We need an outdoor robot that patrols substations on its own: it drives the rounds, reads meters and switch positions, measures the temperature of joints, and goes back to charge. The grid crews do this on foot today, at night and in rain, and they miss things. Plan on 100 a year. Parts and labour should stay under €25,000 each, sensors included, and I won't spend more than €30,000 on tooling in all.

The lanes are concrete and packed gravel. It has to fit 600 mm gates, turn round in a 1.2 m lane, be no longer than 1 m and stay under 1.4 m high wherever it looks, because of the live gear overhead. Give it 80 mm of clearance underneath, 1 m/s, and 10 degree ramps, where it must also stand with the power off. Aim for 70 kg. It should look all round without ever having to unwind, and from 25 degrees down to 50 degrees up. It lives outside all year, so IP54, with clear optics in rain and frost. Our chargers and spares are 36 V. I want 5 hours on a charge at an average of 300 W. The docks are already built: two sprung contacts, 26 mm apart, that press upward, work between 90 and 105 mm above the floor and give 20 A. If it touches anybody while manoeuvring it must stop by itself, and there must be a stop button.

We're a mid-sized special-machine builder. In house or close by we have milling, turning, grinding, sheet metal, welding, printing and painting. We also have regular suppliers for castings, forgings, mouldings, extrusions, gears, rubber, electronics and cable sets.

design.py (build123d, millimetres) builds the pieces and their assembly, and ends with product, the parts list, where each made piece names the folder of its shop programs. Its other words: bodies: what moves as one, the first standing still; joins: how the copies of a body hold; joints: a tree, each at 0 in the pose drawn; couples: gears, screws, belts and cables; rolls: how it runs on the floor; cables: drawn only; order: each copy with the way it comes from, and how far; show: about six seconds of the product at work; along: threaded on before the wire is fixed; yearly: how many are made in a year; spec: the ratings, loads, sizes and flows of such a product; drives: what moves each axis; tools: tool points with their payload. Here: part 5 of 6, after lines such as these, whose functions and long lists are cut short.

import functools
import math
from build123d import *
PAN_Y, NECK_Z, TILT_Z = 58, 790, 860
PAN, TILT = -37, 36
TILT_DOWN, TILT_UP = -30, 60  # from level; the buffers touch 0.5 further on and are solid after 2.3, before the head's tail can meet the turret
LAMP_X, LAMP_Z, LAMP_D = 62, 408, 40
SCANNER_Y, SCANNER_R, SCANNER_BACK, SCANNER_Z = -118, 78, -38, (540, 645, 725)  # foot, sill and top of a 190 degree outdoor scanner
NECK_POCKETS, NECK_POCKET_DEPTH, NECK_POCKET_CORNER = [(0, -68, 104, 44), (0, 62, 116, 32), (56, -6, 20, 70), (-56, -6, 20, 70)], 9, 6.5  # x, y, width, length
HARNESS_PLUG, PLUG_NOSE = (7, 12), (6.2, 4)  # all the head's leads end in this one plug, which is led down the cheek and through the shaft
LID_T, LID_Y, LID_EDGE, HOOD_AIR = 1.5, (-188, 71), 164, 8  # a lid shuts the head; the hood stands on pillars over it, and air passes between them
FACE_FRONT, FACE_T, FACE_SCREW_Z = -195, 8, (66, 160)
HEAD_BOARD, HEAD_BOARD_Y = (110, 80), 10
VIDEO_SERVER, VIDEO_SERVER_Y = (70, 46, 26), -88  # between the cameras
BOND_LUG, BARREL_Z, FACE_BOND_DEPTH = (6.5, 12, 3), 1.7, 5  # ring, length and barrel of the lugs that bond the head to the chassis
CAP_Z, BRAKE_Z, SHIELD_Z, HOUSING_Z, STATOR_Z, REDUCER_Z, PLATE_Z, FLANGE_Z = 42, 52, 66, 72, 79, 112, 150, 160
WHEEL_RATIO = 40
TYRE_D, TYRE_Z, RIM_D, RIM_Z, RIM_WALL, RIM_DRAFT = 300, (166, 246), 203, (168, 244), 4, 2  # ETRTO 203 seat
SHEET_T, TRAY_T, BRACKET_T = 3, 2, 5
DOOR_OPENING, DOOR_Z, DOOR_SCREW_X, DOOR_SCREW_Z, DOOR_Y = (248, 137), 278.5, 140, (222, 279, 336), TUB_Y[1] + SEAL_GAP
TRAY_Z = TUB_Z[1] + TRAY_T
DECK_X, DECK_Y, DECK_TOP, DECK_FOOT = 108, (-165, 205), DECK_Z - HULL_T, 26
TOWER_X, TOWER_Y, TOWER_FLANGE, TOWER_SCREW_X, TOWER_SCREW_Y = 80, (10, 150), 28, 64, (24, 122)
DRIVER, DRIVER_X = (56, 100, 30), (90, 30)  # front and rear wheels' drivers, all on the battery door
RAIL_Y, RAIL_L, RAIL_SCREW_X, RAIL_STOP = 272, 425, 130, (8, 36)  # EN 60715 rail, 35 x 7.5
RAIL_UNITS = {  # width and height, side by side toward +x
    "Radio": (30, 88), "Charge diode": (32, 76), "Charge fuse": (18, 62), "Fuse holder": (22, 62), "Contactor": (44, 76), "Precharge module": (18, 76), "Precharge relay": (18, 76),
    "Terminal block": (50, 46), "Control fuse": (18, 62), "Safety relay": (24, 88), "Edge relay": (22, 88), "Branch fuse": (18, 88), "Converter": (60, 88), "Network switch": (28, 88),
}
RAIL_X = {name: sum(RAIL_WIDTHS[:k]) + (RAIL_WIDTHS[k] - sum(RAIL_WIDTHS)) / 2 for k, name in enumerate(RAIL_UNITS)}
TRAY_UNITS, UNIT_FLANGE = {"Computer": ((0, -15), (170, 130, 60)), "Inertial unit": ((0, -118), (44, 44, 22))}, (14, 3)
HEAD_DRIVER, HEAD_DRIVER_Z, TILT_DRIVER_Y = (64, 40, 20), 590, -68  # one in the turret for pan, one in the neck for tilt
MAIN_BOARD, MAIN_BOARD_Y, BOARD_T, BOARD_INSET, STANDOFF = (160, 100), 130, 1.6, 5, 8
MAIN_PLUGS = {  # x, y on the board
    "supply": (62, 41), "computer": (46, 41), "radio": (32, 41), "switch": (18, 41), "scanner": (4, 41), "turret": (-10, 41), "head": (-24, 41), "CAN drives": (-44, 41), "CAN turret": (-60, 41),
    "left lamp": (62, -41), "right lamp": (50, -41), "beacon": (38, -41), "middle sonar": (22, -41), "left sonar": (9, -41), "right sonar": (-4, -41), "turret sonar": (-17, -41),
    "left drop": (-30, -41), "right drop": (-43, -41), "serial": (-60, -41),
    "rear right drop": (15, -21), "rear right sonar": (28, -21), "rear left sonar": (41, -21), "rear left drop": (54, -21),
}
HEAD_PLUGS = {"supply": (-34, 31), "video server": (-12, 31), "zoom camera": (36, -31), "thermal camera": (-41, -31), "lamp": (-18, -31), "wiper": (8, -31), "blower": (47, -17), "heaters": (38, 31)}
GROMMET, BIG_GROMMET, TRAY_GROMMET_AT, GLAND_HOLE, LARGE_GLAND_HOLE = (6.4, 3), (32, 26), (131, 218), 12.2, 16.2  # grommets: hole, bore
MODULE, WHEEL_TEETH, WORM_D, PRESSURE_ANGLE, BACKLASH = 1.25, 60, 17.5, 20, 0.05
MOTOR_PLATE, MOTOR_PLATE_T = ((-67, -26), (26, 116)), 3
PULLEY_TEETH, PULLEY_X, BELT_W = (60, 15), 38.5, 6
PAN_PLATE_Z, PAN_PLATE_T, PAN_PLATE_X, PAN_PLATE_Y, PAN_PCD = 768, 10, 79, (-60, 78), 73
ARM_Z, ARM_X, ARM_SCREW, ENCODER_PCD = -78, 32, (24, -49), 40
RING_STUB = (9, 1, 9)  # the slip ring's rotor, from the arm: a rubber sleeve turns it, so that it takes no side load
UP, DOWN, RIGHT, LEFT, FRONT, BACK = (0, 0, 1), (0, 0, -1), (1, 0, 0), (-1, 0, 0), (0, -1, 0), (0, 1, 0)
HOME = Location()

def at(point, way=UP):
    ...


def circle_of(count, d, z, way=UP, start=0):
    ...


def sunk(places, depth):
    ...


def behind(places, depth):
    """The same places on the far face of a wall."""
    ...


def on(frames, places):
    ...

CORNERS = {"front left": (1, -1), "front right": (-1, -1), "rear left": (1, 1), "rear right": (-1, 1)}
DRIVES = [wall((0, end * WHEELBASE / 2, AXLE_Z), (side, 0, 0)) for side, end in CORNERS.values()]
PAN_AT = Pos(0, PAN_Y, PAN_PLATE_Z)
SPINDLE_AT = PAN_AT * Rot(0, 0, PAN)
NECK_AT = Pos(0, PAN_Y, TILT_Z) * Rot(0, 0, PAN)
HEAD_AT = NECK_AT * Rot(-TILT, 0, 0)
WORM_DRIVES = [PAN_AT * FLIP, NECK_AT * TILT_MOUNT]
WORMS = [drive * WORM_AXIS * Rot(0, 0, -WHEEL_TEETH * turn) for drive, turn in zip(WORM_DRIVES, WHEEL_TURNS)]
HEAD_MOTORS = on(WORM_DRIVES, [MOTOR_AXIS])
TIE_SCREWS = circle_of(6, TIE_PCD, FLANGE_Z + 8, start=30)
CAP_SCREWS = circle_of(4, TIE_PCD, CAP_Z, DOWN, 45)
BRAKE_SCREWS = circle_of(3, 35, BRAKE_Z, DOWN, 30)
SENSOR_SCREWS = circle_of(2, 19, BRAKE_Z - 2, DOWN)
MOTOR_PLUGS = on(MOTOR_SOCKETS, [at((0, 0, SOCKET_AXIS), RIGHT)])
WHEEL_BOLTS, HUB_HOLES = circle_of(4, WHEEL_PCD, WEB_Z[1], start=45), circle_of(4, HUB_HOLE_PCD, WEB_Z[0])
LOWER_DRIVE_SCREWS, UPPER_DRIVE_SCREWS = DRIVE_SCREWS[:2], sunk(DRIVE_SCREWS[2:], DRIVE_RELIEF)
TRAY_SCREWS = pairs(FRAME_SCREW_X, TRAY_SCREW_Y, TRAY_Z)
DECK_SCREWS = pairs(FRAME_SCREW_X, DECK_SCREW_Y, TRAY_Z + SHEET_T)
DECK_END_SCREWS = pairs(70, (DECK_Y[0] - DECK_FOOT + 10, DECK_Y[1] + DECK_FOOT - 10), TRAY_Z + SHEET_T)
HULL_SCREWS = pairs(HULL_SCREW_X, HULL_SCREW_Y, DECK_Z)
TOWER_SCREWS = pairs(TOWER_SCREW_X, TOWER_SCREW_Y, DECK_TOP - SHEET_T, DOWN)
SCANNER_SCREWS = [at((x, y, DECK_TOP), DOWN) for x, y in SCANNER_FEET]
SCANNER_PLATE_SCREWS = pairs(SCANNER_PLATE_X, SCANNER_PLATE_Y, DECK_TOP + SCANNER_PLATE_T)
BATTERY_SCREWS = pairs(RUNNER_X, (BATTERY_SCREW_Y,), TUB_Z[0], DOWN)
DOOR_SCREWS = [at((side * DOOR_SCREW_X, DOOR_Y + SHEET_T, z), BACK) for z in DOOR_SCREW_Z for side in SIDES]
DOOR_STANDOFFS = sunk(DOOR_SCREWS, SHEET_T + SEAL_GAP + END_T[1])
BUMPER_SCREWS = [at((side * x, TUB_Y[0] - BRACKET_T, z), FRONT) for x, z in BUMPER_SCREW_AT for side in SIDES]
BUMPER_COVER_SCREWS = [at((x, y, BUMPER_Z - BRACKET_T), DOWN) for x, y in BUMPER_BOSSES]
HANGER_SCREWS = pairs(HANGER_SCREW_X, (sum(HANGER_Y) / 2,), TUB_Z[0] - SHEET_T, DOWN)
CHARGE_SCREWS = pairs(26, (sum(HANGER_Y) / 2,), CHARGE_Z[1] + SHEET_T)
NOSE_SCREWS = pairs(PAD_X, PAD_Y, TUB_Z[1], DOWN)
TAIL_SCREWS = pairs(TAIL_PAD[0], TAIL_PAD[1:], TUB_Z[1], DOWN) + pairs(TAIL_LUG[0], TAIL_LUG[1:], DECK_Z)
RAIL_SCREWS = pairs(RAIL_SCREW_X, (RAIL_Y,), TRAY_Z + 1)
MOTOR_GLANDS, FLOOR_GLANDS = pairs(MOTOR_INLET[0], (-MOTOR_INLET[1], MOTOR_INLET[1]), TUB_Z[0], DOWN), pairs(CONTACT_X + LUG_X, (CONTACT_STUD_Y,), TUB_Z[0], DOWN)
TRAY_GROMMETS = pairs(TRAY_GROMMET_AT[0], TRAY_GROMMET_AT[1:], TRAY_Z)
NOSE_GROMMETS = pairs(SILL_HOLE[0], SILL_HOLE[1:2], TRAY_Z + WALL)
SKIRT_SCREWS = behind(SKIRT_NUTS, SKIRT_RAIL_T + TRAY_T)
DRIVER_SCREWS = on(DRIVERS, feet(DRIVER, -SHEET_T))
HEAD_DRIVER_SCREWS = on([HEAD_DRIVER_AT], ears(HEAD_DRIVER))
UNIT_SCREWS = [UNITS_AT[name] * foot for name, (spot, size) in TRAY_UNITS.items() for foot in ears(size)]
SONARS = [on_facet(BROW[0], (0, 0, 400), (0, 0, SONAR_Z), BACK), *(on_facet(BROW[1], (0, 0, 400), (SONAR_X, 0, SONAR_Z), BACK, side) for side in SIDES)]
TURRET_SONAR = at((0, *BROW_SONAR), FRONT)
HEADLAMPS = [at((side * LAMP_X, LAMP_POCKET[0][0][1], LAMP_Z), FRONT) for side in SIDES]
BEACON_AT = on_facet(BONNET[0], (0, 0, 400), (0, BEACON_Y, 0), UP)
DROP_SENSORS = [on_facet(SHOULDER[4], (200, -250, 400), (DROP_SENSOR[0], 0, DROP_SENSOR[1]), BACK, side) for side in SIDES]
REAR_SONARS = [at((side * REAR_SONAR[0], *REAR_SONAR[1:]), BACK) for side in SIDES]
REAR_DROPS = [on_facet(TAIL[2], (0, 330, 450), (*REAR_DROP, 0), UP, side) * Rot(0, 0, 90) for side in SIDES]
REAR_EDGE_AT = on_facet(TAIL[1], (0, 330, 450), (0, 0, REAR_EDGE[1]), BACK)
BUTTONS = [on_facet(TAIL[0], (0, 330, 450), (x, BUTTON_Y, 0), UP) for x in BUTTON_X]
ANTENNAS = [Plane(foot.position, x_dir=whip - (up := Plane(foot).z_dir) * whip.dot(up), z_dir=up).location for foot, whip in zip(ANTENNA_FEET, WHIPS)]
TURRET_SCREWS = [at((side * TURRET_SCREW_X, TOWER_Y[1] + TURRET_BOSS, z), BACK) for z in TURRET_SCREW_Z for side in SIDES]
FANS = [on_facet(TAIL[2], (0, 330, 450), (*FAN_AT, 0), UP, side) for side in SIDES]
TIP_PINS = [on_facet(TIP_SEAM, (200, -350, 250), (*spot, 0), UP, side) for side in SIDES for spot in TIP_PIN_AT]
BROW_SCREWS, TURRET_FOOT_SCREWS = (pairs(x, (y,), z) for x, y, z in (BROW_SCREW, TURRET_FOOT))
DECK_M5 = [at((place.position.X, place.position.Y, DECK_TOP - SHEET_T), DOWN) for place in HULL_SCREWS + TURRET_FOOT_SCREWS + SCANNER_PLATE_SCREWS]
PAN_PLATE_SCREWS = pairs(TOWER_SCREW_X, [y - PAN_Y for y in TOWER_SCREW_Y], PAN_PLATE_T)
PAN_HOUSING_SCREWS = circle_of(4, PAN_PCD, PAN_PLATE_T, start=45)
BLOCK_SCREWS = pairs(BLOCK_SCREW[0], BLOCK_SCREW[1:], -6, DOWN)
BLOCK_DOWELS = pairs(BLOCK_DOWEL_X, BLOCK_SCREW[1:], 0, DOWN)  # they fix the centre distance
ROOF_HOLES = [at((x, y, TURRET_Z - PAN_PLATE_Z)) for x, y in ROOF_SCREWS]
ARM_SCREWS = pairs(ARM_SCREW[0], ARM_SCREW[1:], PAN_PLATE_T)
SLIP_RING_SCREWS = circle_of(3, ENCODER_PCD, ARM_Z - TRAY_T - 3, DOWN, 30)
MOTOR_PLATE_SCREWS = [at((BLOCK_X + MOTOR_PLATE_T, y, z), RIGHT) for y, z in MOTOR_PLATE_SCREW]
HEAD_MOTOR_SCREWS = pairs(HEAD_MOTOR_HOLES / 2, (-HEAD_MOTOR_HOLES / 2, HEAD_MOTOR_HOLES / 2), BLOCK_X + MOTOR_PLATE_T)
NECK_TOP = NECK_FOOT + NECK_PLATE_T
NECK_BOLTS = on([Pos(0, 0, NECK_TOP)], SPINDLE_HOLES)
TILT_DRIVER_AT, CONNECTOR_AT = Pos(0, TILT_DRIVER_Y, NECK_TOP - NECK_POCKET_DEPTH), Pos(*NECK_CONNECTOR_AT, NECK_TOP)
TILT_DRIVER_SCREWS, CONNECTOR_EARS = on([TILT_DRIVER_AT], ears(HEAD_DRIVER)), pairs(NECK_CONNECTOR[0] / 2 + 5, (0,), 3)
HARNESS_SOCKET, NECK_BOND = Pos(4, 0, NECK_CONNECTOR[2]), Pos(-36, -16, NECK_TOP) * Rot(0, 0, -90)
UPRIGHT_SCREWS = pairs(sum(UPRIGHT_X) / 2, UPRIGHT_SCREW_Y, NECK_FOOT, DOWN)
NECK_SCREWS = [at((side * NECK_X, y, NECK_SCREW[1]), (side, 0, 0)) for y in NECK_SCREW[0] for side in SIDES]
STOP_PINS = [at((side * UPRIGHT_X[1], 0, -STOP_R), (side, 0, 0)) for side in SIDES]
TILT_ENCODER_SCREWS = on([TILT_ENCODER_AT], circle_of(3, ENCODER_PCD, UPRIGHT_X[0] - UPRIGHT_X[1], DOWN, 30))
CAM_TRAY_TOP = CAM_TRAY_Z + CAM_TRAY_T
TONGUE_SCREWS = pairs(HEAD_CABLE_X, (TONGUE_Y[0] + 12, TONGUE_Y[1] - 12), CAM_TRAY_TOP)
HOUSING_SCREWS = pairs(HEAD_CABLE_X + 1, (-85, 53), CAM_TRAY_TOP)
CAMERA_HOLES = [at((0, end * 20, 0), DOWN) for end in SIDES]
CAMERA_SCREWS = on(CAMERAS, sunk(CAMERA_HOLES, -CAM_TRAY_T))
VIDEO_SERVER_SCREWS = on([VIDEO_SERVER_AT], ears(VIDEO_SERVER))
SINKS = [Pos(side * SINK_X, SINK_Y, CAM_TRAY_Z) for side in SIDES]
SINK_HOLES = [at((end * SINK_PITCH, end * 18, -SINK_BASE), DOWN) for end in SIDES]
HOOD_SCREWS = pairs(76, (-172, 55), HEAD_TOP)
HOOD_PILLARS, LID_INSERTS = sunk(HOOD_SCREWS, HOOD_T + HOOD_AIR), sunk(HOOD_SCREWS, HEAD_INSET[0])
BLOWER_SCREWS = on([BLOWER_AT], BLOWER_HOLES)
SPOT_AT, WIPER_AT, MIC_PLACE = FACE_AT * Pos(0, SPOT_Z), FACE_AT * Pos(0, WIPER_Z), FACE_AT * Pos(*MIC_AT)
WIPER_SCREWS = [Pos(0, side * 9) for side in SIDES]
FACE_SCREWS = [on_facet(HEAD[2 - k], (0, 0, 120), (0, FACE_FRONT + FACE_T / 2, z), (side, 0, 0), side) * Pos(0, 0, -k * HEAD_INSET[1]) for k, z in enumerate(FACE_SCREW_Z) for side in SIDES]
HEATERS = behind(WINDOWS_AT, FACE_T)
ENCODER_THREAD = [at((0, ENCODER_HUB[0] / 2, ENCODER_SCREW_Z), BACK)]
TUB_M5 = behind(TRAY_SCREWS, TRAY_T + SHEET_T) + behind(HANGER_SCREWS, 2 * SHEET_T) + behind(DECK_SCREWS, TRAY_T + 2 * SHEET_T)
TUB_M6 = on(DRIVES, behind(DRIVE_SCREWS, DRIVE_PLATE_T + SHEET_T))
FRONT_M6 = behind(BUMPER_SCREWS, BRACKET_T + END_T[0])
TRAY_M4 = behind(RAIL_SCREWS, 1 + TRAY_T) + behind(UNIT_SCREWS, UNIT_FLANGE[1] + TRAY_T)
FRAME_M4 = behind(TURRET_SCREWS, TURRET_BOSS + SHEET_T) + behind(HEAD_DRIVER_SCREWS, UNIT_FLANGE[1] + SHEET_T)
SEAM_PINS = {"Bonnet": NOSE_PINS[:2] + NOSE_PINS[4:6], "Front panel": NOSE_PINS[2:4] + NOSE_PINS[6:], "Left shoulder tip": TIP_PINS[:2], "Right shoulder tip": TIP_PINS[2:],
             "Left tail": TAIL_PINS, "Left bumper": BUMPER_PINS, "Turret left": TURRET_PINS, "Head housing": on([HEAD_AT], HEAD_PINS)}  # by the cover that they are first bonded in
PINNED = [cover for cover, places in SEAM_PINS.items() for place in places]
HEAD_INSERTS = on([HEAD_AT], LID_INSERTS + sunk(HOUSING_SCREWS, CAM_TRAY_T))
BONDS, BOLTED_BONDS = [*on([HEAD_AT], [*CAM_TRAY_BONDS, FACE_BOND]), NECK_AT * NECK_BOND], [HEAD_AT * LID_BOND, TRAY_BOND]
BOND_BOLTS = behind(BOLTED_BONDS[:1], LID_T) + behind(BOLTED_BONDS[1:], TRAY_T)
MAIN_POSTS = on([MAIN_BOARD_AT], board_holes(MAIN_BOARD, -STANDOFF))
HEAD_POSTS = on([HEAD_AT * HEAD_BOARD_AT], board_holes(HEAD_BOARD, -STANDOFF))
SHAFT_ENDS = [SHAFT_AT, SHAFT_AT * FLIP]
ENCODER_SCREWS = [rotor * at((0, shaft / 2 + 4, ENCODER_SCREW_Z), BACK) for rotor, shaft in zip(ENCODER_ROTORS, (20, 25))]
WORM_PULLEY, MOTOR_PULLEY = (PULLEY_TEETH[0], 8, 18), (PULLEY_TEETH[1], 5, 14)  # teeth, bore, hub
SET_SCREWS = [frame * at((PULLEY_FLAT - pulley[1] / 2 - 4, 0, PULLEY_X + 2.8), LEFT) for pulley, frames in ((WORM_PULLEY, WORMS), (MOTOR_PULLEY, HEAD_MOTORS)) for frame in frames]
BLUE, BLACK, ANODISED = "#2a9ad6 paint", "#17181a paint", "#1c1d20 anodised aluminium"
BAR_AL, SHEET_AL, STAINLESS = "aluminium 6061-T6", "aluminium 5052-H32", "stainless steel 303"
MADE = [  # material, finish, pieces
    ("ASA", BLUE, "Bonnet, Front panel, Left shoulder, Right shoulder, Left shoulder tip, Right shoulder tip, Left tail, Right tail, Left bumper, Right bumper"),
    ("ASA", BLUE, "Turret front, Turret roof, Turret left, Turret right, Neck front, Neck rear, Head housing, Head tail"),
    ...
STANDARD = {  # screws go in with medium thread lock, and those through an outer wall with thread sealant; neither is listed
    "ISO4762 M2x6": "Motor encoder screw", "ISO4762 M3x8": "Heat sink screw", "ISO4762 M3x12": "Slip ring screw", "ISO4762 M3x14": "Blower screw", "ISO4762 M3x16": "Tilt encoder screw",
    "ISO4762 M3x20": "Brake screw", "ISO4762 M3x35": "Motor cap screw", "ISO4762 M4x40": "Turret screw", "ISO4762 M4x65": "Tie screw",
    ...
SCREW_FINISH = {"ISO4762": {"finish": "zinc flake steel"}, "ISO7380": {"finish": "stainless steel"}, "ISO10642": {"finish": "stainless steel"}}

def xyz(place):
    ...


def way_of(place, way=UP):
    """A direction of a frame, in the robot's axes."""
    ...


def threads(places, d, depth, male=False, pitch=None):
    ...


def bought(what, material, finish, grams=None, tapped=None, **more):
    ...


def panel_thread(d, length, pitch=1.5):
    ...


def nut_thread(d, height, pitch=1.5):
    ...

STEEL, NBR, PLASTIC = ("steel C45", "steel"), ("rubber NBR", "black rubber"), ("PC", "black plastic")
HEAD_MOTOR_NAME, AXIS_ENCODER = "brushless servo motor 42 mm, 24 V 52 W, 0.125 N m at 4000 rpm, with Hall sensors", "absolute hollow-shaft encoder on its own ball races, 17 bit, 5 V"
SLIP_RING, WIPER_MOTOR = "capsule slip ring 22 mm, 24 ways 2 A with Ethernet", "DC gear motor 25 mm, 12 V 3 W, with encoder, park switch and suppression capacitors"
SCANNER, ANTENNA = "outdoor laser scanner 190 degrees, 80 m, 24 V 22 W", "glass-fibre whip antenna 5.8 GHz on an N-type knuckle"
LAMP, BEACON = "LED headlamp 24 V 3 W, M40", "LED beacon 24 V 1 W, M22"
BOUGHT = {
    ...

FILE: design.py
    "Blower": bought("radial blower 40 x 40 x 10, ball bearing, 24 V 1 W", *PLASTIC, 12),
    "Window heater": bought("self-adhesive foil ring heater 57 x 69, 24 V 3 W", "PC", "orange plastic", 1),
    "Hood pillar": bought("hexagon pillar M4 x 8, male-female", STAINLESS, "stainless steel", tapped=threads([Pos(0, 0, HOOD_AIR)], 4, 6.5) + threads([HOME], 4, 8, True)),
    "Video server": bought("two-channel video server 12 V 3 W: zoom and radiometric thermal video and sound to Ethernet", BAR_AL, "dark grey paint", 110),
    "Computer": bought("fanless computer 15-36 V 25 W, with isolated 24 V inputs", BAR_AL, "dark grey paint", 1400),
    "Inertial unit": bought("inertial measurement unit 5 V, RS-232", BAR_AL, "orange paint", 50),
    "Radio": bought("rail-mounted 802.11n radio bridge 24 V 6 W, two external antenna sockets", BAR_AL, "light grey paint", 250),
    "Network switch": bought("rail-mounted Ethernet switch, 5 ports, 24 V 3 W", BAR_AL, "dark grey paint", 220),
    "Mounting rail": bought(f"aluminium top-hat rail EN 60715 35 x 7.5, {RAIL_L} long", "aluminium 6063-T6", "aluminium"),
    "Rail stop": bought("snap-on end bracket for a 35 mm rail", "PA6 V0", "light grey plastic", 7),
    "Fuse holder": bought("rail fuse disconnector with 40 A fuse", "PA6 V0", "light grey plastic", 70),
    "Control fuse": bought("rail fuse holder with 10 A fuse", "PA6 V0", "light grey plastic", 55),
    "Contactor": bought("DC contactor 48 V 50 A, 24 V coil with suppressor, mirror contact", "PA6 V0", "dark grey plastic", 260),
    "Terminal block": bought("rail distribution block 60 A, four ways with 15 A fuses, and six return ways", "PA6 V0", "light grey plastic", 110),
    "Safety relay": bought("safety relay 24 V, two channels, four make contacts, manual reset with feedback loop", "PA6 V0", "yellow plastic", 170),
    "Edge relay": bought("safety relay 24 V for two 8k2 contact edges, automatic reset, two make contacts and a signal output for each", "PA6 V0", "yellow plastic", 170),
    "Precharge relay": bought("rail timer relay, 24 V coil, one make contact 48 V DC 6 A that opens again after 1 s", "PA6 V0", "light grey plastic", 65),
    "Branch fuse": bought("rail electronic fuse 24 V, four current-limiting ways of 3, 2, 1 and 1 A", "PA6 V0", "light grey plastic", 80),
    "Precharge module": bought("rail precharge module 24-60 V, 10 ohm, with a contact that closes at 90 % of the bus voltage", "PA6 V0", "light grey plastic", 80),
    "Charge fuse": bought("rail fuse holder with 30 A fuse", "PA6 V0", "light grey plastic", 55),
    "Charge diode": bought("rail ideal-diode module 12-60 V 40 A", SHEET_AL, "aluminium", 180),
    "Converter": bought("isolated DC converter 24-60 V to 24 V 240 W, 360 W for 4 s", SHEET_AL, "aluminium", 480),
    "Board pillar": bought("hexagon pillar M3 x 8, male-female", "brass C360", "brass", tapped=threads([Pos(0, 0, STANDOFF)], 3, 6.5) + threads([HOME], 3, 5, True)),
    "Laser scanner": bought(SCANNER, "aluminium A380", "#202226 paint", 3500, threads(sunk(SCANNER_SCREWS, SCANNER_Z[0] - DECK_TOP), 6, 12)),
    "Scanner window": bought(SCANNER, "PC", "#0b0c0e plastic", 200),
    "Scanner spacer": bought("aluminium spacer 6.4 x 14 x 10", BAR_AL, "aluminium"),
    "Ultrasonic sensor": bought("ultrasonic range sensor 5 V, 22 mm, IP67", *PLASTIC, 25),
    "Drop sensor": bought("infrared distance sensor 5 V, 45 x 14 x 14, IP67", "PC", "#4a1216 plastic", 8),
    "Headlamp": bought(LAMP, BAR_AL, "chrome", 60, panel_thread(LAMP_D, 24)),
    "Headlamp lens": bought(LAMP, "PC", "#e8eef2 plastic", 6),
    "Headlamp nut": bought("panel nut M40 x 1.5", "PA6", "black plastic", tapped=nut_thread(LAMP_D, 8)),
    "Headlamp gasket": bought("flat gasket 40 x 49 x 1.5", "rubber EPDM", "black rubber"),
    "Filter fan": bought("snap-in filter fan 50 mm, 24 V 2 W, 15 m3/h, IP54", *PLASTIC, 50),
    "Outlet filter": bought("snap-in outlet filter 50 mm, IP54", *PLASTIC, 15),
    "Brake release switch": bought("key switch 22 mm, two make and two positive-break contacts, 24 V DC 3 A, key held while on", *PLASTIC, 70, panel_thread(22, 20)),
    "Beacon": bought(BEACON, *PLASTIC, 35, panel_thread(22, 20)),
    "Beacon dome": bought(BEACON, "PC", "#d9b48a plastic", 12),
    "Main switch": bought("rotary main switch 22 mm, two poles, 48 V DC 16 A", *PLASTIC, 45, panel_thread(22, 20)),
    "Emergency stop button": bought("emergency stop button 22 mm, three break contacts", "PC", "#c0281e plastic", 60, panel_thread(22, 20)),
    "Reset button": bought("push button 22 mm, one make contact", "PC", "#1f4fa8 plastic", 35, panel_thread(22, 20)),
    "Panel nut": bought("panel nut M22 x 1.5", "PA6", "black plastic", tapped=nut_thread(22, 7)),
    "Antenna base": bought(ANTENNA, *PLASTIC, 70, panel_thread(16, 16, 1.058)),
    "Antenna whip": bought(ANTENNA, "PBT-GF30", "#e9e9e4 plastic", 45),
    "Antenna nut": bought("N-type bulkhead nut 5/8-24", "brass C360", "nickel", tapped=nut_thread(16, 3, 1.058)),
    "Head motor": bought(HEAD_MOTOR_NAME, BAR_AL, "black paint", 440, threads(sunk(HEAD_MOTOR_SCREWS, MOTOR_PLATE_T), 3, 6)),
    "Head motor shaft": bought(HEAD_MOTOR_NAME, *STEEL),
    "Worm pulley": bought("GT2 pulley, 60 teeth, bore 8", BAR_AL, "aluminium", tapped=threads([at((-WORM_PULLEY[2] / 2, 0, PULLEY_X + 2.8), LEFT)], 3, 5)),
    "Motor pulley": bought("GT2 pulley, 15 teeth, bore 5", BAR_AL, "aluminium", tapped=threads([at((-MOTOR_PULLEY[2] / 2, 0, PULLEY_X + 2.8), LEFT)], 3, 4.5)),
    "Belt": bought("toothed belt GT2, 176 x 6", "rubber CR", "black rubber"),
    "Axis encoder": bought(AXIS_ENCODER, *PLASTIC, 25, threads(circle_of(3, ENCODER_PCD, 0, DOWN, 30), 3, 8)),
    "Pan encoder rotor": bought(AXIS_ENCODER, BAR_AL, "aluminium", 19, threads(ENCODER_THREAD, 3, 6)),
    "Tilt encoder rotor": bought(AXIS_ENCODER, BAR_AL, "aluminium", 12, threads(ENCODER_THREAD, 3, 3.5)),
    "Slip ring": bought(SLIP_RING, *PLASTIC, 45),
    "Slip ring rotor": bought(SLIP_RING, *PLASTIC, 10),
    "Slip ring sleeve": bought("rubber sleeve 8.6 x 12.4 x 8", "rubber EPDM", "black rubber"),
    "Zoom camera": bought("block camera 1080p, 30 x zoom, 12 V 5 W", SHEET_AL, "black paint", 300, threads(CAMERA_HOLES, 4, 8)),
    "Thermal camera": bought("thermal camera 640 x 480, 25 mm lens, 12 V 3 W", BAR_AL, "black paint", 280, threads(CAMERA_HOLES, 4, 8)),
    "Glass window": bought("coated glass window 66 x 3", "glass", "clear", 26),
    "Germanium window": bought("coated germanium window 66 x 3", "glass", "#3a3d42 plastic", 55),
    "Spot lamp": bought("LED spot lamp 12 V 5 W, 42 mm", BAR_AL, "#d8dde0 plastic", 70),
    "Microphone": bought("weatherproof electret microphone, 10 mm", *PLASTIC, 3),
    "Wiper motor": bought(WIPER_MOTOR, *STEEL, 90, threads(sunk(WIPER_SCREWS, FACE_T), 3, 6)),
    "Wiper motor shaft": bought(WIPER_MOTOR, *STEEL),
    "Wiper": bought("camera wiper arm with a 66 mm blade", "rubber EPDM", "black rubber", 12),
}
PIECES = {name: {"folder": name.lower().replace(" ", "_"), "material": material, "finish": finish} for material, finish, names in MADE for name in names.split(", ")}
PIECES |= {name: {"bought": size, **SCREW_FINISH.get(size.split()[0], {})} for size, names in STANDARD.items() for name in names.split(", ")} | BOUGHT
PIECES["Hood"]["inside"] = BLACK
PIECES["Neck cover screw"]["finish"], PIECES["Neck cover washer"]["finish"] = "black zinc flake steel", "black plastic"


def copies(names, k=0, each=1):
    """The copies of these pieces in the k-th drive, when a drive has so many of each."""
    return [f"{name}-{k * each + n + 1}" for name in names.split(", ") for n in range(each)]


# ==== What moves as one, and what holds it together
AXES = ("pan", "tilt")
BODIES = {"frame": ["Tub-1"]}
JOINS = []

for k, corner in enumerate(CORNERS):  # the faces of each drive's stack get flange sealant, which isn't listed
    BODIES[f"{corner} wheel"] = [*copies("Axle, Carrier key, Hub key, Reducer carrier, Hub, Axle washer, Axle nut, Rim, Tyre, Hub cap, Hub cap screw, Hub badge", k),
                                 *copies("Axle bearing inner", k, 2), *copies("Wheel washer, Wheel bolt", k, len(WHEEL_BOLTS))]
    BODIES[f"{corner} rotor"] = [*copies("Rotor shaft, Wheel rotor, Reducer sun, Brake hub, Encoder magnet", k), *copies("Rotor bearing inner", k, 2)]
    JOINS += [[*copies(pair, k), "glue"] for pair in ("Wheel stator, Motor housing", "Wheel rotor, Rotor shaft", "Encoder magnet, Rotor shaft", "Hub cap screw, Hub cap", "Hub badge, Hub cap", "Tyre, Rim")]
    JOINS += [[bush, *copies("End shield", k), "glue"] for bush in copies("Lead bush", k, 2)]
    JOINS += [[*copies(pair, k), "press"] for pair in ("Hub seal, Bearing housing", "Tyre, Rim")]
    JOINS += [[inner, *copies(shaft, k), "press"] for name, shaft in (("Rotor bearing inner", "Rotor shaft"), ("Axle bearing inner", "Axle")) for inner in copies(name, k, 2)]
for k, axis in enumerate(AXES):
    BODIES[f"{axis} worm"] = [*copies("Worm shaft, Worm, Worm pin, Worm pulley, Pulley set screw", k), *copies("Worm bearing inner", k, 2)]
    BODIES[f"{axis} rotor"] = [*copies("Head motor shaft, Motor pulley", k), *copies("Pulley set screw", k + 2)]
    JOINS += [[race, *copies(part, k), "press"] for name, part in (("Worm bearing inner", "Worm shaft"), ("Worm bearing outer", "Worm block")) for race in copies(name, k, 2)]
    JOINS += [[*copies("Worm pin, Worm shaft", k), "press"], *([dowel, ("Pan plate-1", "Left upright-1")[k], "press"] for dowel in copies("Worm block dowel", k, 2))]
BODIES["neck"] = [
    *copies("Pan spindle, Worm wheel, Worm wheel key, Spindle lock nut, Pan encoder rotor, Slip ring rotor, Neck plate, Left upright, Right upright, Neck front, Neck rear"),
    *copies("Worm wheel set screw, Encoder set screw, Slip ring sleeve, Neck connector"), *copies("Connector screw", 0, 2), *copies("Head driver", 1), *copies("Head driver screw, Worm block dowel", 1, 2),
    *copies("Pan bearing inner, Tilt bearing outer, Tilt seal, Stop pin, Stop buffer", 0, 2), *copies("Neck bolt, Upright screw, Upright dowel, Neck cover washer, Neck cover screw", 0, 4),
    *copies("Tilt encoder screw", 0, 3), *copies("Worm block, Worm shim, Motor plate, Head motor, Belt, Axis encoder", 1), *copies("Worm bearing outer, Worm block screw", 1, 2),
    *copies("Motor plate screw", 1, 3), *copies("Head motor screw", 1, 4), *copies("Neck foot gasket, Neck seam gasket, Harness plug"), *copies("Bond lug, Bond screw", 4)]
BODIES["head"] = [
    *copies("Tilt shaft, Tilt encoder rotor, Worm wheel circlip, Left cheek, Right cheek, Head housing, Head tail, Hood, Camera tray, Tray bush, Zoom camera, Thermal camera, Head board"),
    *copies("Face plate, Glass window, Germanium window, Spot lamp, Microphone, Wiper motor, Video server"), *copies("Worm wheel, Worm wheel key, Worm wheel set screw, Encoder set screw", 1),
    *copies("Cheek set screw, Head vent, Vent nut, Lid gasket, Face gasket, Camera tray gasket, Wiper O-ring"), *copies("Head insert", 0, len(HEAD_INSERTS)),
    *(f"Seam pin-{n + 1}" for n, cover in enumerate(PINNED) if cover == "Head housing"),
    *copies("Tilt bearing inner, Cheek key, Cheek circlip, Tilt cap, Tilt cap O-ring, Heat sink, Wiper motor screw, Video server screw", 0, 2),
    *copies("Hood washer, Hood screw, Camera tray screw, Housing screw, Camera screw, Heat sink screw, Face screw", 0, 4), *copies("Board pillar, Board screw", 1, 4),
    *copies("Head lid, Blower, Bond bolt, Bond nut"), *copies("Blower screw, Window heater", 0, 2), *copies("Hood pillar, Bond lug, Bond screw", 0, 4), *copies("Bond lug", 5)]
BODIES["wiper"] = copies("Wiper, Wiper motor shaft")

CLINCHED = {"Tub nut M5": ("Tub", TUB_M5), "Tub nut M6": ("Tub", TUB_M6), "Front nut": ("Tub front", FRONT_M6), "Door standoff": ("Tub rear", DOOR_STANDOFFS),
            "Tray nut M5": ("Tray", DECK_END_SCREWS), "Tray nut M4": ("Tray", TRAY_M4), "Deck nut": ("Deck", DECK_M5),
            "Frame nut M6": ("Turret frame", TOWER_SCREWS), "Frame nut M5": ("Turret frame", PAN_PLATE_SCREWS), "Frame nut M4": ("Turret frame", FRAME_M4), "Arm nut": ("Slip ring arm", ARM_SCREWS)}
HEAT_SET = {"Shell insert": ["Left shoulder", "Right shoulder"] * 2 + ["Left tail", "Right tail"] * 2, "Bumper insert": ["Right bumper", "Left bumper"] * 2,
            "Roof insert": ["Turret roof"] * 2, "Head insert": ["Head housing"] * len(HEAD_INSERTS)}
JOINS += [[nut, f"{sheet}-1", "press"] for name, (sheet, places) in CLINCHED.items() for nut in copies(name, 0, len(places))]
JOINS += [[f"{name}-{n + 1}", f"{cover}-1", "press"] for name, covers in HEAT_SET.items() for n, cover in enumerate(covers)]  # pressed in hot
JOINS += [[f"Seam pin-{n + 1}", f"{cover}-1", "glue"] for n, cover in enumerate(PINNED)]
for k, rail in enumerate(copies("Skirt rail", 0, 2)):  # epoxy on bare metal: the hull's powder is masked there
    JOINS += [[rail, "Hull-1", "glue"], *([nut, rail, "press"] for nut in copies("Skirt nut", k, 2))]
JOINS += [[part, "Tub-1", "weld"] for part in ("Tub front-1", "Tub rear-1", "Battery runner-1", "Battery runner-2", "Battery guide-1", "Battery guide-2", "Battery stop-1")]  # TIG fillets of 3: the end walls tight all round, the rest stitched
JOINS += [["Tray-1", f"{part}-1", "glue"] for part in ("Tub", "Tub front", "Tub rear")]
JOINS += [[*pair.split(", "), "glue"] for pair in (
    "Bonnet-1, Front panel-1", "Left shoulder-1, Bonnet-1", "Right shoulder-1, Bonnet-1", "Left shoulder-1, Front panel-1", "Right shoulder-1, Front panel-1",
    "Left shoulder tip-1, Left shoulder-1", "Right shoulder tip-1, Right shoulder-1", "Left shoulder tip-1, Front panel-1", "Right shoulder tip-1, Front panel-1",
    "Left tail-1, Right tail-1", "Tail gasket-1, Left tail-1", "Tail gasket-1, Right tail-1",
    "Turret left-1, Turret right-1", "Turret brow gasket-1, Turret roof-1", "Turret badge-1, Turret front-1", "Head tail-1, Head housing-1",
    "Left bumper-1, Right bumper-1", "Contact edge-1, Left bumper-1", "Contact edge-1, Right bumper-1",
    "Tray seal-1, Tray-1", "Door gasket-1, Battery door-1", "Left hull gasket-1, Left shoulder-1", "Right hull gasket-1, Right shoulder-1", "Left hull gasket-1, Bonnet-1", "Right hull gasket-1, Bonnet-1",
    "Turret front gasket-1, Turret front-1", "Scanner gasket-1, Turret front-1", "Roof gasket-1, Turret roof-1", "Turret rear gasket-1, Turret left-1", "Turret rear gasket-1, Turret right-1",
    "Turret seam gasket-1, Turret left-1", "Turret seam gasket-1, Turret right-1", "Neck foot gasket-1, Neck plate-1", "Neck seam gasket-1, Neck front-1",
    "Lid gasket-1, Head housing-1", "Face gasket-1, Head housing-1", "Camera tray gasket-1, Head housing-1", "Tray bush-1, Camera tray-1",
    "Ultrasonic sensor-1, Front panel-1", "Ultrasonic sensor-2, Left shoulder-1", "Ultrasonic sensor-3, Right shoulder-1", "Ultrasonic sensor-4, Turret front-1",
    "Drop sensor-1, Left shoulder tip-1", "Drop sensor-2, Right shoulder tip-1", "Glass window-1, Face plate-1", "Germanium window-1, Face plate-1", "Spot lamp-1, Face plate-1", "Microphone-1, Face plate-1",
    "Ultrasonic sensor-5, Left tail-1", "Ultrasonic sensor-6, Right tail-1", "Drop sensor-3, Left tail-1", "Drop sensor-4, Right tail-1",
    "Rear contact edge-1, Left tail-1", "Rear contact edge-1, Right tail-1", "Window heater-1, Face plate-1", "Window heater-2, Face plate-1",
    "Beacon dome-1, Beacon-1", "Headlamp lens-1, Headlamp-1", "Headlamp lens-2, Headlamp-2")]  # the lamps' maker bonds their lenses
JOINS += [[fitting, "Bonnet-1", "glue"] for fitting in copies("Beacon, Panel nut")]
JOINS += [[*pair.split(", "), "press"] for pair in (
    "Pan seal-1, Pan plate-1", "Pan bearing inner-1, Pan spindle-1", "Pan bearing inner-2, Pan spindle-1", "Slip ring sleeve-1, Pan spindle-1", "Slip ring sleeve-1, Slip ring rotor-1",
    "Tilt seal-1, Left upright-1", "Tilt seal-2, Right upright-1", "Tilt bearing outer-1, Left upright-1", "Tilt bearing outer-2, Right upright-1",
    "Stop pin-1, Left upright-1", "Stop pin-2, Right upright-1", "Stop buffer-1, Stop pin-1", "Stop buffer-2, Stop pin-2",
    "Upright dowel-1, Left upright-1", "Upright dowel-3, Left upright-1", "Upright dowel-2, Right upright-1", "Upright dowel-4, Right upright-1", "Wiper-1, Wiper motor shaft-1")]
JOINS += [[f"Tilt cap O-ring-{n + 1}", f"{cheek} cheek-1", "press"] for n, cheek in enumerate(("Left", "Right"))]
JOINS += [[unit, "Mounting rail-1", "snap"] for unit in [*copies(", ".join(RAIL_UNITS)), *copies("Rail stop", 0, 2)]]
JOINS += [["Filter fan-1", "Left tail-1", "snap"], ["Outlet filter-1", "Right tail-1", "snap"], ["Harness plug-1", "Neck connector-1", "snap"]] + [[*copies("Terminal boot, Charge lug", k), "press"] for k in range(2)]


def hinge(name, carrier, moves, frame, way=UP, **more):
    return {"name": name, "type": "hinge", "on": carrier, "moves": moves, "at": xyz(frame), "axis": way_of(frame, way), **more}


JOINTS = [hinge("pan", "frame", "neck", NECK_AT), hinge("tilt", "neck", "head", NECK_AT, LEFT, range=[TILT_DOWN - TILT, TILT_UP - TILT]),
          hinge("wiper", "head", "wiper", HEAD_AT * WIPER_AT, DOWN, range=[0, 65])]
COUPLES, POWERED = [], []
for k, (corner, drive) in enumerate(zip(CORNERS, DRIVES)):
    wheel, rotor = f"{corner} wheel", f"{corner} rotor"
    JOINTS += [hinge(name, "frame", name, Pos((drive * Pos(0, 0, z)).position), RIGHT) for name, z in ((wheel, sum(TYRE_Z) / 2), (rotor, STATOR_Z))]
    COUPLES += [{"follows": rotor, "drive": wheel, "ratio": WHEEL_RATIO, "between": copies("Reducer sun, Reducer carrier", k), "unit": True}]
    POWERED += [{"joint": wheel, "by": copies("Wheel stator, Wheel rotor", k), "rated": 23, "peak": 46, "speed": 450, "brake": True}]  # 0.64 N m x 40 at 90 %
for k, (axis, carrier, speed) in enumerate(zip(AXES, ("frame", "neck"), (60, 30))):
    worm, rotor = f"{axis} worm", f"{axis} rotor"
    JOINTS += [hinge(worm, carrier, worm, WORMS[k]), hinge(rotor, carrier, rotor, HEAD_MOTORS[k])]
    COUPLES += [{"follows": worm, "drive": axis, "ratio": (WHEEL_TEETH, -WHEEL_TEETH)[k], "between": copies("Worm, Worm wheel", k)},
                {"follows": rotor, "drive": worm, "between": copies("Motor pulley, Worm pulley", k), "belt": copies("Belt", k)[0]}]
    POWERED += [{"joint": axis, "by": copies("Head motor, Head motor shaft", k), "rated": 12, "peak": 24, "speed": speed}]  # 0.125 N m x 4 x 60 at 40 %; the worm holds it without power
POWERED += [{"joint": "wiper", "by": copies("Wiper motor, Wiper motor shaft"), "rated": 0.3, "peak": 0.6, "speed": 180}]


# ==== Order of assembly
def put(what, way=None, travel=60):
    """One step: copies by name, or a group after an @."""
    what = what.split(", ") if isinstance(what, str) else what
    return [{"put": what, **({"from": list(way), "travel": travel} if way else {})}]


def thread_in(what, *moves):
    """A step with several straight moves, each a way and a length, from the place outward."""
    return [{"put": what.split(", "), "path": [xyz(Vector(way) * length) for way, length in moves]}]


def fit(name, places, travel=30, k=0, sign=1):
    """Screws, nuts and the like, each along its own axis; those that come the same way go in one step."""
    ways = {}
    for copy, place in zip(copies(name, k, len(places)), places):
        ways.setdefault(tuple(way_of(place, (0, 0, sign))), []).append(copy)
    return [step for way, names in ways.items() for step in put(names, way, travel)]


def group(name, *steps):
    return [{"group": name, "steps": [step for some in steps for step in some]}]


def bearing(name, n):
    return [f"{name} bearing inner-{n}", f"{name} bearing outer-{n}"]


def wheel_drive(k):
    drive = DRIVES[k]
    out, back, side = way_of(drive), way_of(drive, DOWN), way_of(drive, RIGHT)
    part = lambda names, way=None, travel=60: put(copies(names, k), way, travel)
    screws = lambda name, places, travel=40: fit(name, on([drive], places), travel, k)
    return [
        *group(f"rotor {k + 1}", part("Rotor shaft"), part("Wheel rotor", back), put(bearing("Rotor", 2 * k + 1), back, 30), put(bearing("Rotor", 2 * k + 2), out, 30), part("Encoder magnet", back, 10)),
        *group(f"motor {k + 1}", part("Motor housing"), part("Wheel stator", back), put(f"@rotor {k + 1}", back), part("Wave washer", back, 30), part("End shield", back, 40), put(copies("Lead bush", k, 2), back, 30),
               part("Brake, Brake hub", back, 30), screws("Brake screw", BRAKE_SCREWS), part("Motor encoder", back, 15), screws("Motor encoder screw", SENSOR_SCREWS, 15),
               part("Motor cap", back, 40), screws("Motor cap screw", CAP_SCREWS, 45), part("Motor socket", back, 15)),
        *group(f"axle {k + 1}", part("Axle"), put(bearing("Axle", 2 * k + 1), back), put(bearing("Axle", 2 * k + 2), out, 80), part("Carrier key, Hub key", side, 30)),
        *group(f"drive {k + 1}", part("Bearing housing"), put(f"@axle {k + 1}", out, 90), part("Bore circlip", out), part("Hub seal", out), part("Drive plate", back, 40),
               part("Reducer case, Reducer sun, Reducer carrier", back, 30), put(f"@motor {k + 1}", back, 30), screws("Tie screw", TIE_SCREWS, 150),
               part("Hub", out), part("Axle washer", out, 25), part("Axle nut", out, 25)),
    ]


def wheel(k):
    out = way_of(DRIVES[k])
    return [*group(f"wheel {k + 1}", put(copies("Rim", k)), put(copies("Tyre", k), out, 90)), *put(f"@wheel {k + 1}", out, 110),
            *(step for name in ("Wheel washer", "Wheel bolt") for step in fit(name, on([DRIVES[k]], WHEEL_BOLTS), 60, k)),
            *group(f"hub cap {k + 1}", put(copies("Hub cap", k)), *(put(copies(name, k), out, 40) for name in ("Hub cap screw", "Hub badge"))), *put(f"@hub cap {k + 1}", out, 40)]


def worm_drive(k):
    out, back = way_of(WORMS[k]), way_of(WORMS[k], DOWN)
    part = lambda names, way=None, travel=30: put(copies(names, k), way, travel)
    return [
        *group(f"{AXES[k]} worm shaft", part("Worm shaft"), part("Worm", out, 70), part("Worm pin", way_of(WORMS[k], LEFT)),
               put(bearing("Worm", 2 * k + 1), back, 15), put(bearing("Worm", 2 * k + 2), out, 35)),
        *group(f"{AXES[k]} belt", part("Belt"), part("Worm pulley, Motor pulley", out)),  # they slide on together: the motor's slots are too short to lift the belt over a flange
        *group(f"{AXES[k]} drive", part("Worm block"), put(f"@{AXES[k]} worm shaft", out, 75), part("Worm shim", out), part("Motor plate", out),
               fit("Motor plate screw", on([WORM_DRIVES[k]], MOTOR_PLATE_SCREWS), 30, k),
               part("Head motor, Head motor shaft", back, 70), fit("Head motor screw", on([HEAD_MOTORS[k]], HEAD_MOTOR_SCREWS), 30, k), put(f"@{AXES[k]} belt", out, 30),
               fit("Pulley set screw", SET_SCREWS[k:k + 1], 50, k), fit("Pulley set screw", SET_SCREWS[k + 2:k + 3], 50, k + 2)),
    ]


def pin(cover):
    """The seam pins that are first bonded in this cover."""
    return fit("Seam pin", SEAM_PINS[cover], 10, PINNED.index(cover) // len(SEAM_PINS[cover]))


def clinch(name, places):
    return fit(name, places, 8)


def bond(k):
    """The k-th lug, on a screw in a tapped hole or on a bolt through a sheet."""
    if k < len(BONDS):
        return [step for name in ("Bond lug", "Bond screw") for step in fit(name, BONDS[k:k + 1], 20, k)]
    n = k - len(BONDS)
    return [*fit("Bond bolt", BOND_BOLTS[n:n + 1], 20, n), *fit("Bond lug", BOLTED_BONDS[n:n + 1], 20, k), *fit("Bond nut", BOLTED_BONDS[n:n + 1], 20, n)]


NECK_LEFT, NECK_RIGHT, NECK_FRONT, NECK_BACK = (way_of(NECK_AT, way) for way in (RIGHT, LEFT, FRONT, BACK))
HEAD_UP, HEAD_DOWN, HEAD_FRONT, HEAD_BACK = (way_of(HEAD_AT, way) for way in (UP, DOWN, FRONT, BACK))
in_head = lambda name, places, travel=40, k=0: fit(name, on([HEAD_AT], places), travel, k)
ORDER = [
    *(step for k in range(4) for step in wheel_drive(k)),
    *(step for k in range(2) for step in group(f"contact {k + 1}", put(copies("Charge contact", k)), put(copies("Contact stud", k), DOWN), put(copies("Contact nut", k), UP))),
    *group("charge contacts", put("Charge block-1"), put("@contact 1", DOWN), put("@contact 2", DOWN),
           *(put(copies(name, k, 2), UP, 30) for name, k in (("Contact nut", 1), ("Charge lug", 0), ("Lug washer", 0), ("Contact nut", 2), ("Terminal boot", 0))),
           put("Charge hanger-1", UP, 10), fit("Charge block screw", CHARGE_SCREWS, 90)),
    *put("Tub-1"), *put(copies("Battery runner, Battery guide", 0, 2), UP, 170), *put("Battery stop-1", UP, 170), *put("Tub front-1", FRONT, 20), *put("Tub rear-1", BACK, 20),
    *clinch("Tub nut M5", TUB_M5), *clinch("Tub nut M6", TUB_M6), *thread_in("Front nut-1, Front nut-2, Front nut-3, Front nut-4", (BACK, 8), (DOWN, 40)),
    *thread_in("Front nut-5, Front nut-6", (BACK, 8), (UP, 120)), *fit("Door standoff", DOOR_STANDOFFS, 10, sign=-1),
    *fit("Floor gland", FLOOR_GLANDS), *fit("Gland nut", behind(FLOOR_GLANDS, 0), 170), *put("Front gland-1, Tub vent-1", FRONT, 15),
    *fit("Motor gland", MOTOR_GLANDS), *fit("Motor gland nut", behind(MOTOR_GLANDS, 0), 170),
    *(step for k in range(4) for step in put(f"@drive {k + 1}", way_of(DRIVES[k]), 170)), *fit("Drive screw", on(DRIVES, LOWER_DRIVE_SCREWS), 20),
    *fit("Upper drive screw", on(DRIVES, UPPER_DRIVE_SCREWS), 40), *fit("Motor plug", MOTOR_PLUGS, 20),
    *put("@charge contacts", DOWN, 40), *fit("Hanger screw", HANGER_SCREWS, 120),
    *put("Bumper bracket-1", FRONT, 30), *fit("Bracket screw", BUMPER_SCREWS),
    *group("bumper", put("Left bumper-1"), pin("Left bumper"), put("Right bumper-1", LEFT, 20), put("Contact edge-1", FRONT, 30), fit("Bumper insert", BUMPER_COVER_SCREWS, 15)),
    *thread_in("@bumper", (UP, 2), (FRONT, 160)), *fit("Bumper screw", BUMPER_COVER_SCREWS),
    *group("tray", put("Tray-1"), clinch("Tray nut M5", behind(DECK_END_SCREWS, 0)), clinch("Tray nut M4", TRAY_M4), fit("Tray grommet", TRAY_GROMMETS, 10), put("Tray seal-1", DOWN, 10), bond(6),
           put([f"{name}-1" for name in TRAY_UNITS], UP, 10), fit("Unit screw", UNIT_SCREWS, 70), put("Mounting rail-1", UP), fit("Rail screw", RAIL_SCREWS),
           fit("Board pillar", MAIN_POSTS), fit("Pillar nut", behind(MAIN_POSTS, 0)), put("Main board-1", UP), fit("Board screw", MAIN_POSTS)),
    *put("@tray", UP, 20), *fit("Tray screw", TRAY_SCREWS), *(step for name in RAIL_UNITS for step in put(f"{name}-1", UP, 100)), *put(copies("Rail stop", 0, 2), UP, 100),
    *worm_drive(0), *worm_drive(1),
    *group("pan unit", put("Pan housing-1"), put(bearing("Pan", 1), UP, 40), put(bearing("Pan", 2), UP, 30), put("Pan shim-1", UP, 20), put("Pan plate-1", UP, 20),
           fit("Pan housing screw", on([PAN_AT], PAN_HOUSING_SCREWS), 40), put("Pan seal-1", UP, 15), put("Pan spindle-1", UP, 100), put("Worm wheel key-1", way_of(SPINDLE_AT, RIGHT), 10), put("Worm wheel-1", DOWN), put("Spindle lock nut-1", DOWN, 30),
           put("Worm wheel set screw-1", way_of(SPINDLE_AT, RIGHT), 30), put("@pan drive", BACK, 40), fit("Worm block dowel", on(WORM_DRIVES[:1], BLOCK_DOWELS), 40), fit("Worm block screw", on(WORM_DRIVES[:1], BLOCK_SCREWS), 40),
           put("Axis encoder-1, Pan encoder rotor-1", DOWN, 30), put("Slip ring sleeve-1", DOWN, 20),
           group("slip ring arm", put("Slip ring arm-1"), clinch("Arm nut", behind(on([PAN_AT], ARM_SCREWS), 0))), put("@slip ring arm", FRONT, 100),
           put("Slip ring-1, Slip ring rotor-1", DOWN, 30), fit("Slip ring screw", on([PAN_AT], SLIP_RING_SCREWS), 60), fit("Arm screw", on([PAN_AT], ARM_SCREWS), 40), fit("Encoder set screw", ENCODER_SCREWS[:1])),
    *group("turret frame", put("Turret frame-1"), clinch("Frame nut M6", behind(TOWER_SCREWS, 0)), clinch("Frame nut M5", behind(PAN_PLATE_SCREWS, 0)), clinch("Frame nut M4", FRAME_M4),
           put("Head driver-1", FRONT, 150), fit("Head driver screw", HEAD_DRIVER_SCREWS, 150), put("@pan unit", FRONT, 160), fit("Pan plate screw", on([PAN_AT], PAN_PLATE_SCREWS), 40)),
    *group("deck", put("Deck-1"), clinch("Deck nut", DECK_M5), put("@turret frame", UP, 20), fit("Frame screw", TOWER_SCREWS, 180)),
    *put("@deck", UP, 120), *fit("Deck screw", DECK_SCREWS), *fit("Deck end screw", DECK_END_SCREWS, 12),
    *(step for name, place in zip(("Left shoulder", "Right shoulder"), TIP_PINS[::2])
      for step in group(name.lower(), put(f"{name} tip-1"), pin(f"{name} tip"), put(f"{name}-1", way_of(place), 20))),
    *group("nose", put("Front panel-1"), put("Bonnet-1", UP, 20), pin("Front panel"), pin("Bonnet"),
           put("@left shoulder", RIGHT, 20), put("@right shoulder", LEFT, 20), put(copies("Shell insert", 0, 4), DOWN, 15), fit("Nose grommet", NOSE_GROMMETS, 10),
           put("Left hull gasket-1, Right hull gasket-1", BACK, 20),
           fit("Ultrasonic sensor", SONARS, 60), fit("Headlamp gasket", HEADLAMPS, 100),
           put("Headlamp-1, Headlamp lens-1", FRONT, 100), put("Headlamp-2, Headlamp lens-2", FRONT, 100), fit("Headlamp nut", behind(HEADLAMPS, 0)),
           fit("Drop sensor", DROP_SENSORS), put("Beacon-1, Beacon dome-1", way_of(BEACON_AT)), fit("Panel nut", behind([BEACON_AT], 0), 45)),
    *put("@nose", FRONT, 330), *fit("Nose screw", NOSE_SCREWS),
    *group("roof", put("Turret roof-1"), fit("Roof insert", BROW_SCREWS), put("Roof gasket-1", DOWN, 30), put("Turret brow gasket-1", FRONT, 30)),
    *put("@roof", UP, 60), *fit("Roof screw", on([PAN_AT], ROOF_HOLES)),
    *group("left upright", put("Left upright-1"), put(bearing("Tilt", 1), NECK_RIGHT, 15), put("Tilt seal-1, Stop pin-1", NECK_LEFT, 30), put("Upright dowel-1, Upright dowel-3", DOWN, 20)),
    *group("right upright", put("Right upright-1"), put(bearing("Tilt", 2), NECK_LEFT, 15), put("Tilt seal-2, Stop pin-2", NECK_RIGHT, 30), put("Upright dowel-2, Upright dowel-4", DOWN, 20)),
    *group("neck", put("Tilt shaft-1"), put("Worm wheel key-2", HEAD_DOWN, 20), put("Worm wheel-2", NECK_LEFT, 100), put("Worm wheel circlip-1", NECK_LEFT, 80), put("Worm wheel set screw-2", HEAD_DOWN, 30),
           put("Axis encoder-2, Tilt encoder rotor-1", NECK_RIGHT),
           put("@left upright", NECK_LEFT), put("@right upright", NECK_RIGHT), fit("Tilt encoder screw", on([NECK_AT], TILT_ENCODER_SCREWS), 50), fit("Encoder set screw", ENCODER_SCREWS[1:], 30, 1),
           group("neck plate", put("Neck plate-1"), put("Head driver-2, Neck connector-1", UP, 20), fit("Head driver screw", TILT_DRIVER_SCREWS, 30, 1), fit("Connector screw", CONNECTOR_EARS), bond(4)),
           put("@neck plate", DOWN, 20), fit("Upright screw", on([NECK_AT], UPRIGHT_SCREWS))),
    *put("@neck", UP, 20), *fit("Neck bolt", on([NECK_AT], NECK_BOLTS), 120),
    *put("@tilt drive", way_of(WORM_DRIVES[1], FRONT), 80), *fit("Worm block dowel", on(WORM_DRIVES[1:], BLOCK_DOWELS), 50, 1), *fit("Worm block screw", on(WORM_DRIVES[1:], BLOCK_SCREWS), 50, 1),
    *put("Neck foot gasket-1", UP, 130), *put("Neck rear-1", NECK_BACK, 120),
    *fit("Neck cover washer", on([NECK_AT], NECK_SCREWS[2:]), k=1), *fit("Neck cover screw", on([NECK_AT], NECK_SCREWS[2:]), k=1), *fit("Stop buffer", on([NECK_AT], STOP_PINS)),
    *put("Cheek key-1", NECK_LEFT, 30), *put("Cheek key-2", NECK_RIGHT, 30),
    *put("Left cheek-1", NECK_LEFT, 30), *put("Right cheek-1", NECK_RIGHT, 30), *fit("Cheek circlip", SHAFT_ENDS, 15), *put("Cheek set screw-1", HEAD_UP, 90),
    *group("cameras", put("Camera tray-1"), put("Tray bush-1", HEAD_UP, 10), put("Zoom camera-1, Thermal camera-1", HEAD_UP), in_head("Camera screw", CAMERA_SCREWS),
           put("Video server-1", HEAD_UP), in_head("Video server screw", VIDEO_SERVER_SCREWS, 70), put("Blower-1", HEAD_UP), in_head("Blower screw", BLOWER_SCREWS, 70), bond(0), bond(1), bond(2),
           fit("Board pillar", HEAD_POSTS, 30, 1), put("Head board-1", HEAD_UP, 90), fit("Board screw", HEAD_POSTS, 90, 1)),
    *group("head", put("Head housing-1"), pin("Head housing"), put("Head tail-1", HEAD_BACK, 20), fit("Head insert", HEAD_INSERTS, 12), put("Head vent-1", HEAD_DOWN, 60), put("Vent nut-1", HEAD_UP, 12),
           put("Camera tray gasket-1", HEAD_FRONT, 280), put("@cameras", HEAD_FRONT, 280), in_head("Housing screw", HOUSING_SCREWS, 140), put("Face gasket-1", HEAD_FRONT, 20), put("Lid gasket-1", HEAD_UP, 30),
           put("Heat sink-1, Heat sink-2", HEAD_DOWN, 70), in_head("Heat sink screw", on(SINKS, SINK_HOLES), 70)),
    *put("@head", HEAD_UP, 80), *in_head("Camera tray screw", TONGUE_SCREWS, 140),
    # the harness is threaded while the right cap and the neck's front are still off
    *put("Harness plug-1", UP, 10), *group("neck cover", put("Neck front-1"), put("Neck seam gasket-1", NECK_BACK, 10)), *put("@neck cover", NECK_FRONT, 120),
    *fit("Neck cover washer", on([NECK_AT], NECK_SCREWS[:2])), *fit("Neck cover screw", on([NECK_AT], NECK_SCREWS[:2])),
    *group("face", put("Face plate-1"), put("Glass window-1, Germanium window-1, Microphone-1", HEAD_FRONT, 20), put("Spot lamp-1", HEAD_BACK, 20), put("Wiper motor-1, Wiper motor shaft-1", HEAD_BACK, 30),
           in_head("Wiper motor screw", on([WIPER_AT], WIPER_SCREWS)), put("Wiper O-ring-1", HEAD_FRONT, 20), put("Wiper-1", HEAD_FRONT, 20), in_head("Window heater", HEATERS), bond(3)),
    *put("@face", HEAD_FRONT, 80), *in_head("Face screw", FACE_SCREWS),
    *group("head lid", put("Head lid-1"), bond(5)), *put("@head lid", HEAD_UP, 60), *in_head("Hood pillar", HOOD_PILLARS), *put("Hood-1", HEAD_UP, 80), *in_head("Hood washer", HOOD_SCREWS), *in_head("Hood screw", HOOD_SCREWS),
    *(step for k, way in enumerate((NECK_LEFT, NECK_RIGHT))
      for step in [*group(f"tilt cap {k + 1}", put(copies("Tilt cap", k)), put(copies("Tilt cap O-ring", k), [-v for v in way], 10)), *put(f"@tilt cap {k + 1}", way, 15)]),
    # all that follows comes off again with the head in place
    *(step for k in range(2) for step in group(f"skirt rail {k + 1}", put(copies("Skirt rail", k)), put(copies("Skirt nut", k, 2), UP, 20))),
    *group("hull", put("Hull-1"), put("@skirt rail 1", LEFT, 40), put("@skirt rail 2", RIGHT, 40),
           *(put(copies("Antenna base, Antenna whip", k), way_of(ANTENNAS[k]), 30) for k in range(2)), fit("Antenna nut", behind(ANTENNAS, 0))),
    *put("@hull", BACK, 480), *fit("Skirt screw", SKIRT_SCREWS), *fit("Hull screw", HULL_SCREWS),
    *group("scanner", put("Scanner plate-1"), put(copies("Scanner spacer", 0, 3), UP, 10), put("Laser scanner-1, Scanner window-1", UP, 10), fit("Scanner screw", SCANNER_SCREWS)),
    *thread_in("@scanner", (UP, 12), (FRONT, 380)), *fit("Scanner plate screw", SCANNER_PLATE_SCREWS, 210),
    *group("turret front", put("Turret front-1"), put("Turret front gasket-1", DOWN, 30), put("Scanner gasket-1", BACK, 180), put("Turret badge-1", FRONT, 10), fit("Ultrasonic sensor", [TURRET_SONAR], 30, 3)),
    *thread_in("@turret front", (FRONT, 12), (UP, 25), (FRONT, 300)), *fit("Brow screw", BROW_SCREWS), *fit("Turret foot screw", TURRET_FOOT_SCREWS),
    *group("turret rear", put("Turret left-1"), pin("Turret left"), put("Turret right-1", LEFT, 20), put("Turret rear gasket-1", DOWN, 30), put("Turret seam gasket-1", FRONT, 20)),
    *put("@turret rear", BACK, 260), *fit("Turret screw", TURRET_SCREWS, 60),
    *put("Battery-1", BACK, 540), *fit("Battery washer", BATTERY_SCREWS, 110), *fit("Battery screw", BATTERY_SCREWS, 130),
    *group("door", put("Battery door-1"), put("Door gasket-1", FRONT, 10), put(copies("Wheel driver", 0, 4), FRONT, 10), fit("Driver screw", DRIVER_SCREWS, 12)),
    *put("@door", BACK, 120), *fit("Door screw", DOOR_SCREWS, 50),
    *(step for k in range(4) for step in wheel(k)),
    *group("tail", put("Left tail-1"), pin("Left tail"), put("Right tail-1", LEFT, 20), fit("Shell insert", TAIL_SCREWS, 15, 1), put("Tail gasket-1", FRONT, 30), put("Filter fan-1, Outlet filter-1", way_of(FANS[0]), 40),
           put("Main switch-1, Emergency stop button-1, Reset button-1, Brake release switch-1", way_of(BUTTONS[0])),
           thread_in("Panel nut-2, Panel nut-3, Panel nut-4, Panel nut-5", (way_of(BUTTONS[0], DOWN), 42), (FRONT, 120)),
           fit("Ultrasonic sensor", REAR_SONARS, 30, 2), fit("Drop sensor", REAR_DROPS, 30, 1), fit("Rear contact edge", [REAR_EDGE_AT])),
    *put("@tail", BACK, 80), *fit("Tail washer", TAIL_SCREWS), *fit("Tail screw", TAIL_SCREWS),
]


# ==== Cables
def cable(d, *points, body="frame", finish="black rubber"):
    """Straight runs between points, each corner rounded. body may be a list, one for each point."""
    points, bodies = [Vector(p) for p in points], [body] * len(points) if isinstance(body, str) else body
    ways = [(b - a).normalized() for a, b in zip(points, points[1:])]
    through = [(bodies[0], points[0], ways[0])]
    for carrier, corner, a, b in zip(bodies[1:], points[1:], ways, ways[1:]):
        back = 3.3 * d * math.tan(math.radians(a.get_angle(b)) / 2)
        through += [(carrier, corner - a * back, a), (carrier, corner + b * back, b)]
    through += [(bodies[-1], points[-1], ways[-1])]
    return {"d": d, "finish": finish, "through": [[carrier, xyz(point), xyz(way)] for carrier, point, way in through]}


def local(frame, *points):
    return [(frame * Pos(point)).position for point in points]


def out_of(frame, z, length):
    """From a fitting's back, along its axis."""
    return local(frame, (0, 0, z), (0, 0, z - length))


def to_board(plug, z):
    """Down onto a plug of the main board, from a height."""
    x, y = MAIN_PLUGS[plug]
    return [(x, MAIN_BOARD_Y + y, z), (x, MAIN_BOARD_Y + y, TRAY_Z + STANDOFF + BOARD_T)]


def from_board(plug, z):
    return to_board(plug, z)[::-1]


def to_unit(name, end, dx, z):
    """Down onto the front or rear socket strip of a unit on the tray."""
    (x, y), (w, length, high) = TRAY_UNITS[name]
    return [(x + dx, y + end * (length / 2 - 10), height) for height in (z, TRAY_Z + high + 4)]


def from_unit(*where):
    return to_unit(*where)[::-1]

def to_rail(name, end, dx, z, reach):
    """Into the front or rear terminals of a unit on the rail."""
    return [(RAIL_X[name] + dx, RAIL_Y + end * y, z) for y in (35 + reach, 35)]


def from_rail(*where):
    return to_rail(*where)[::-1]


def onto_rail(name, dx, dy, z):
    """Down into the top of a unit on the rail."""
    return [(RAIL_X[name] + dx, RAIL_Y + dy, height) for height in (z, TRAY_Z + RAIL_UNITS[name][1])]


def off_rail(*where):
    return onto_rail(*where)[::-1]


def riser(side, outer, rear, z0, z1):
    """Through one of the six places in a tray grommet."""
    return [(side * (TRAY_GROMMET_AT[0] + 7 * outer), TRAY_GROMMET_AT[1] + 5 * rear, z) for z in (z0, z1)]


def to_driver(x, z, reach=30):
    return [(x, STRIP_Y - reach, z), (x, STRIP_Y, z)]


def from_head_board(plug, z):
    return local(HEAD_AT, *((HEAD_PLUGS[plug][0], HEAD_BOARD_Y + HEAD_PLUGS[plug][1], height) for height in (CAM_TRAY_TOP + STANDOFF + BOARD_T, z)))


def in_the_head(d, plug, z, *points):
    return cable(d, *from_head_board(plug, z), *local(HEAD_AT, *points), body="head")


def through_tilt_shaft(d, y, outer, *points, finish="black rubber"):
    """From the harness plug in a bow into the shaft's slot, and up the right cheek; y and outer are a lead's place in the bundle."""
    top, x, z = HARNESS_PLUG[1] - PLUG_NOSE[1], HARNESS_X - outer, -1.5 - outer
    neck = local(NECK_AT * CONNECTOR_AT * HARNESS_SOCKET, (y, outer - 0.8, top), (2 * y, outer - 0.8, top + 14 - outer))
    head = local(HEAD_AT, (-19, y, -16 - 1.4 * outer), (-34 - outer / 2, y, z), (x, y, z), (x, y, points[0][2]), *points)
    return cable(d, *neck, *head, body=["neck"] * len(neck) + ["head"] * len(head), finish=finish)


def to_lug(place, reach):
    """Into the barrel of a bond lug."""
    return local(place, *((BOND_LUG[1] + x, 0, BARREL_Z) for x in (reach, 0)))


def from_button(k, x, y, length):
    """From a terminal on the back of one of the tail's switches."""
    return out_of(BUTTONS[k] * Pos(x, y), -40 if k == 1 else -36, length)


def up_the_spindle(d, x, y, z, *points, finish="black rubber"):
    """From the slip ring's rotor to a height in the neck."""
    return cable(d, *local(NECK_AT, (x, y, PAN_PLATE_Z + ARM_Z + RING_STUB[2] - TILT_Z), (x, y, z), *points), body="neck", finish=finish)


def to_tilt_driver(x, end, z):
    return [(x, TILT_DRIVER_Y + 10 * end, height) for height in (z, NECK_TOP - NECK_POCKET_DEPTH + HEAD_DRIVER[2] + 4)]


def to_server(side, dy, z):
    return [(side * (VIDEO_SERVER[1] / 2 - 10), VIDEO_SERVER_Y + dy, height) for height in (z, CAM_TRAY_TOP + VIDEO_SERVER[2] + 4)]


RED, BLUE_LEAD, GREY, YELLOW, GREEN = "red rubber", "blue rubber", "grey rubber", "yellow rubber", "green rubber"
STRIP_Y, HEAD_STRIP_Y = DOOR_Y - DRIVER[2] - 4, TOWER_Y[1] - SHEET_T - HEAD_DRIVER[2] - 4  # the drivers' sockets
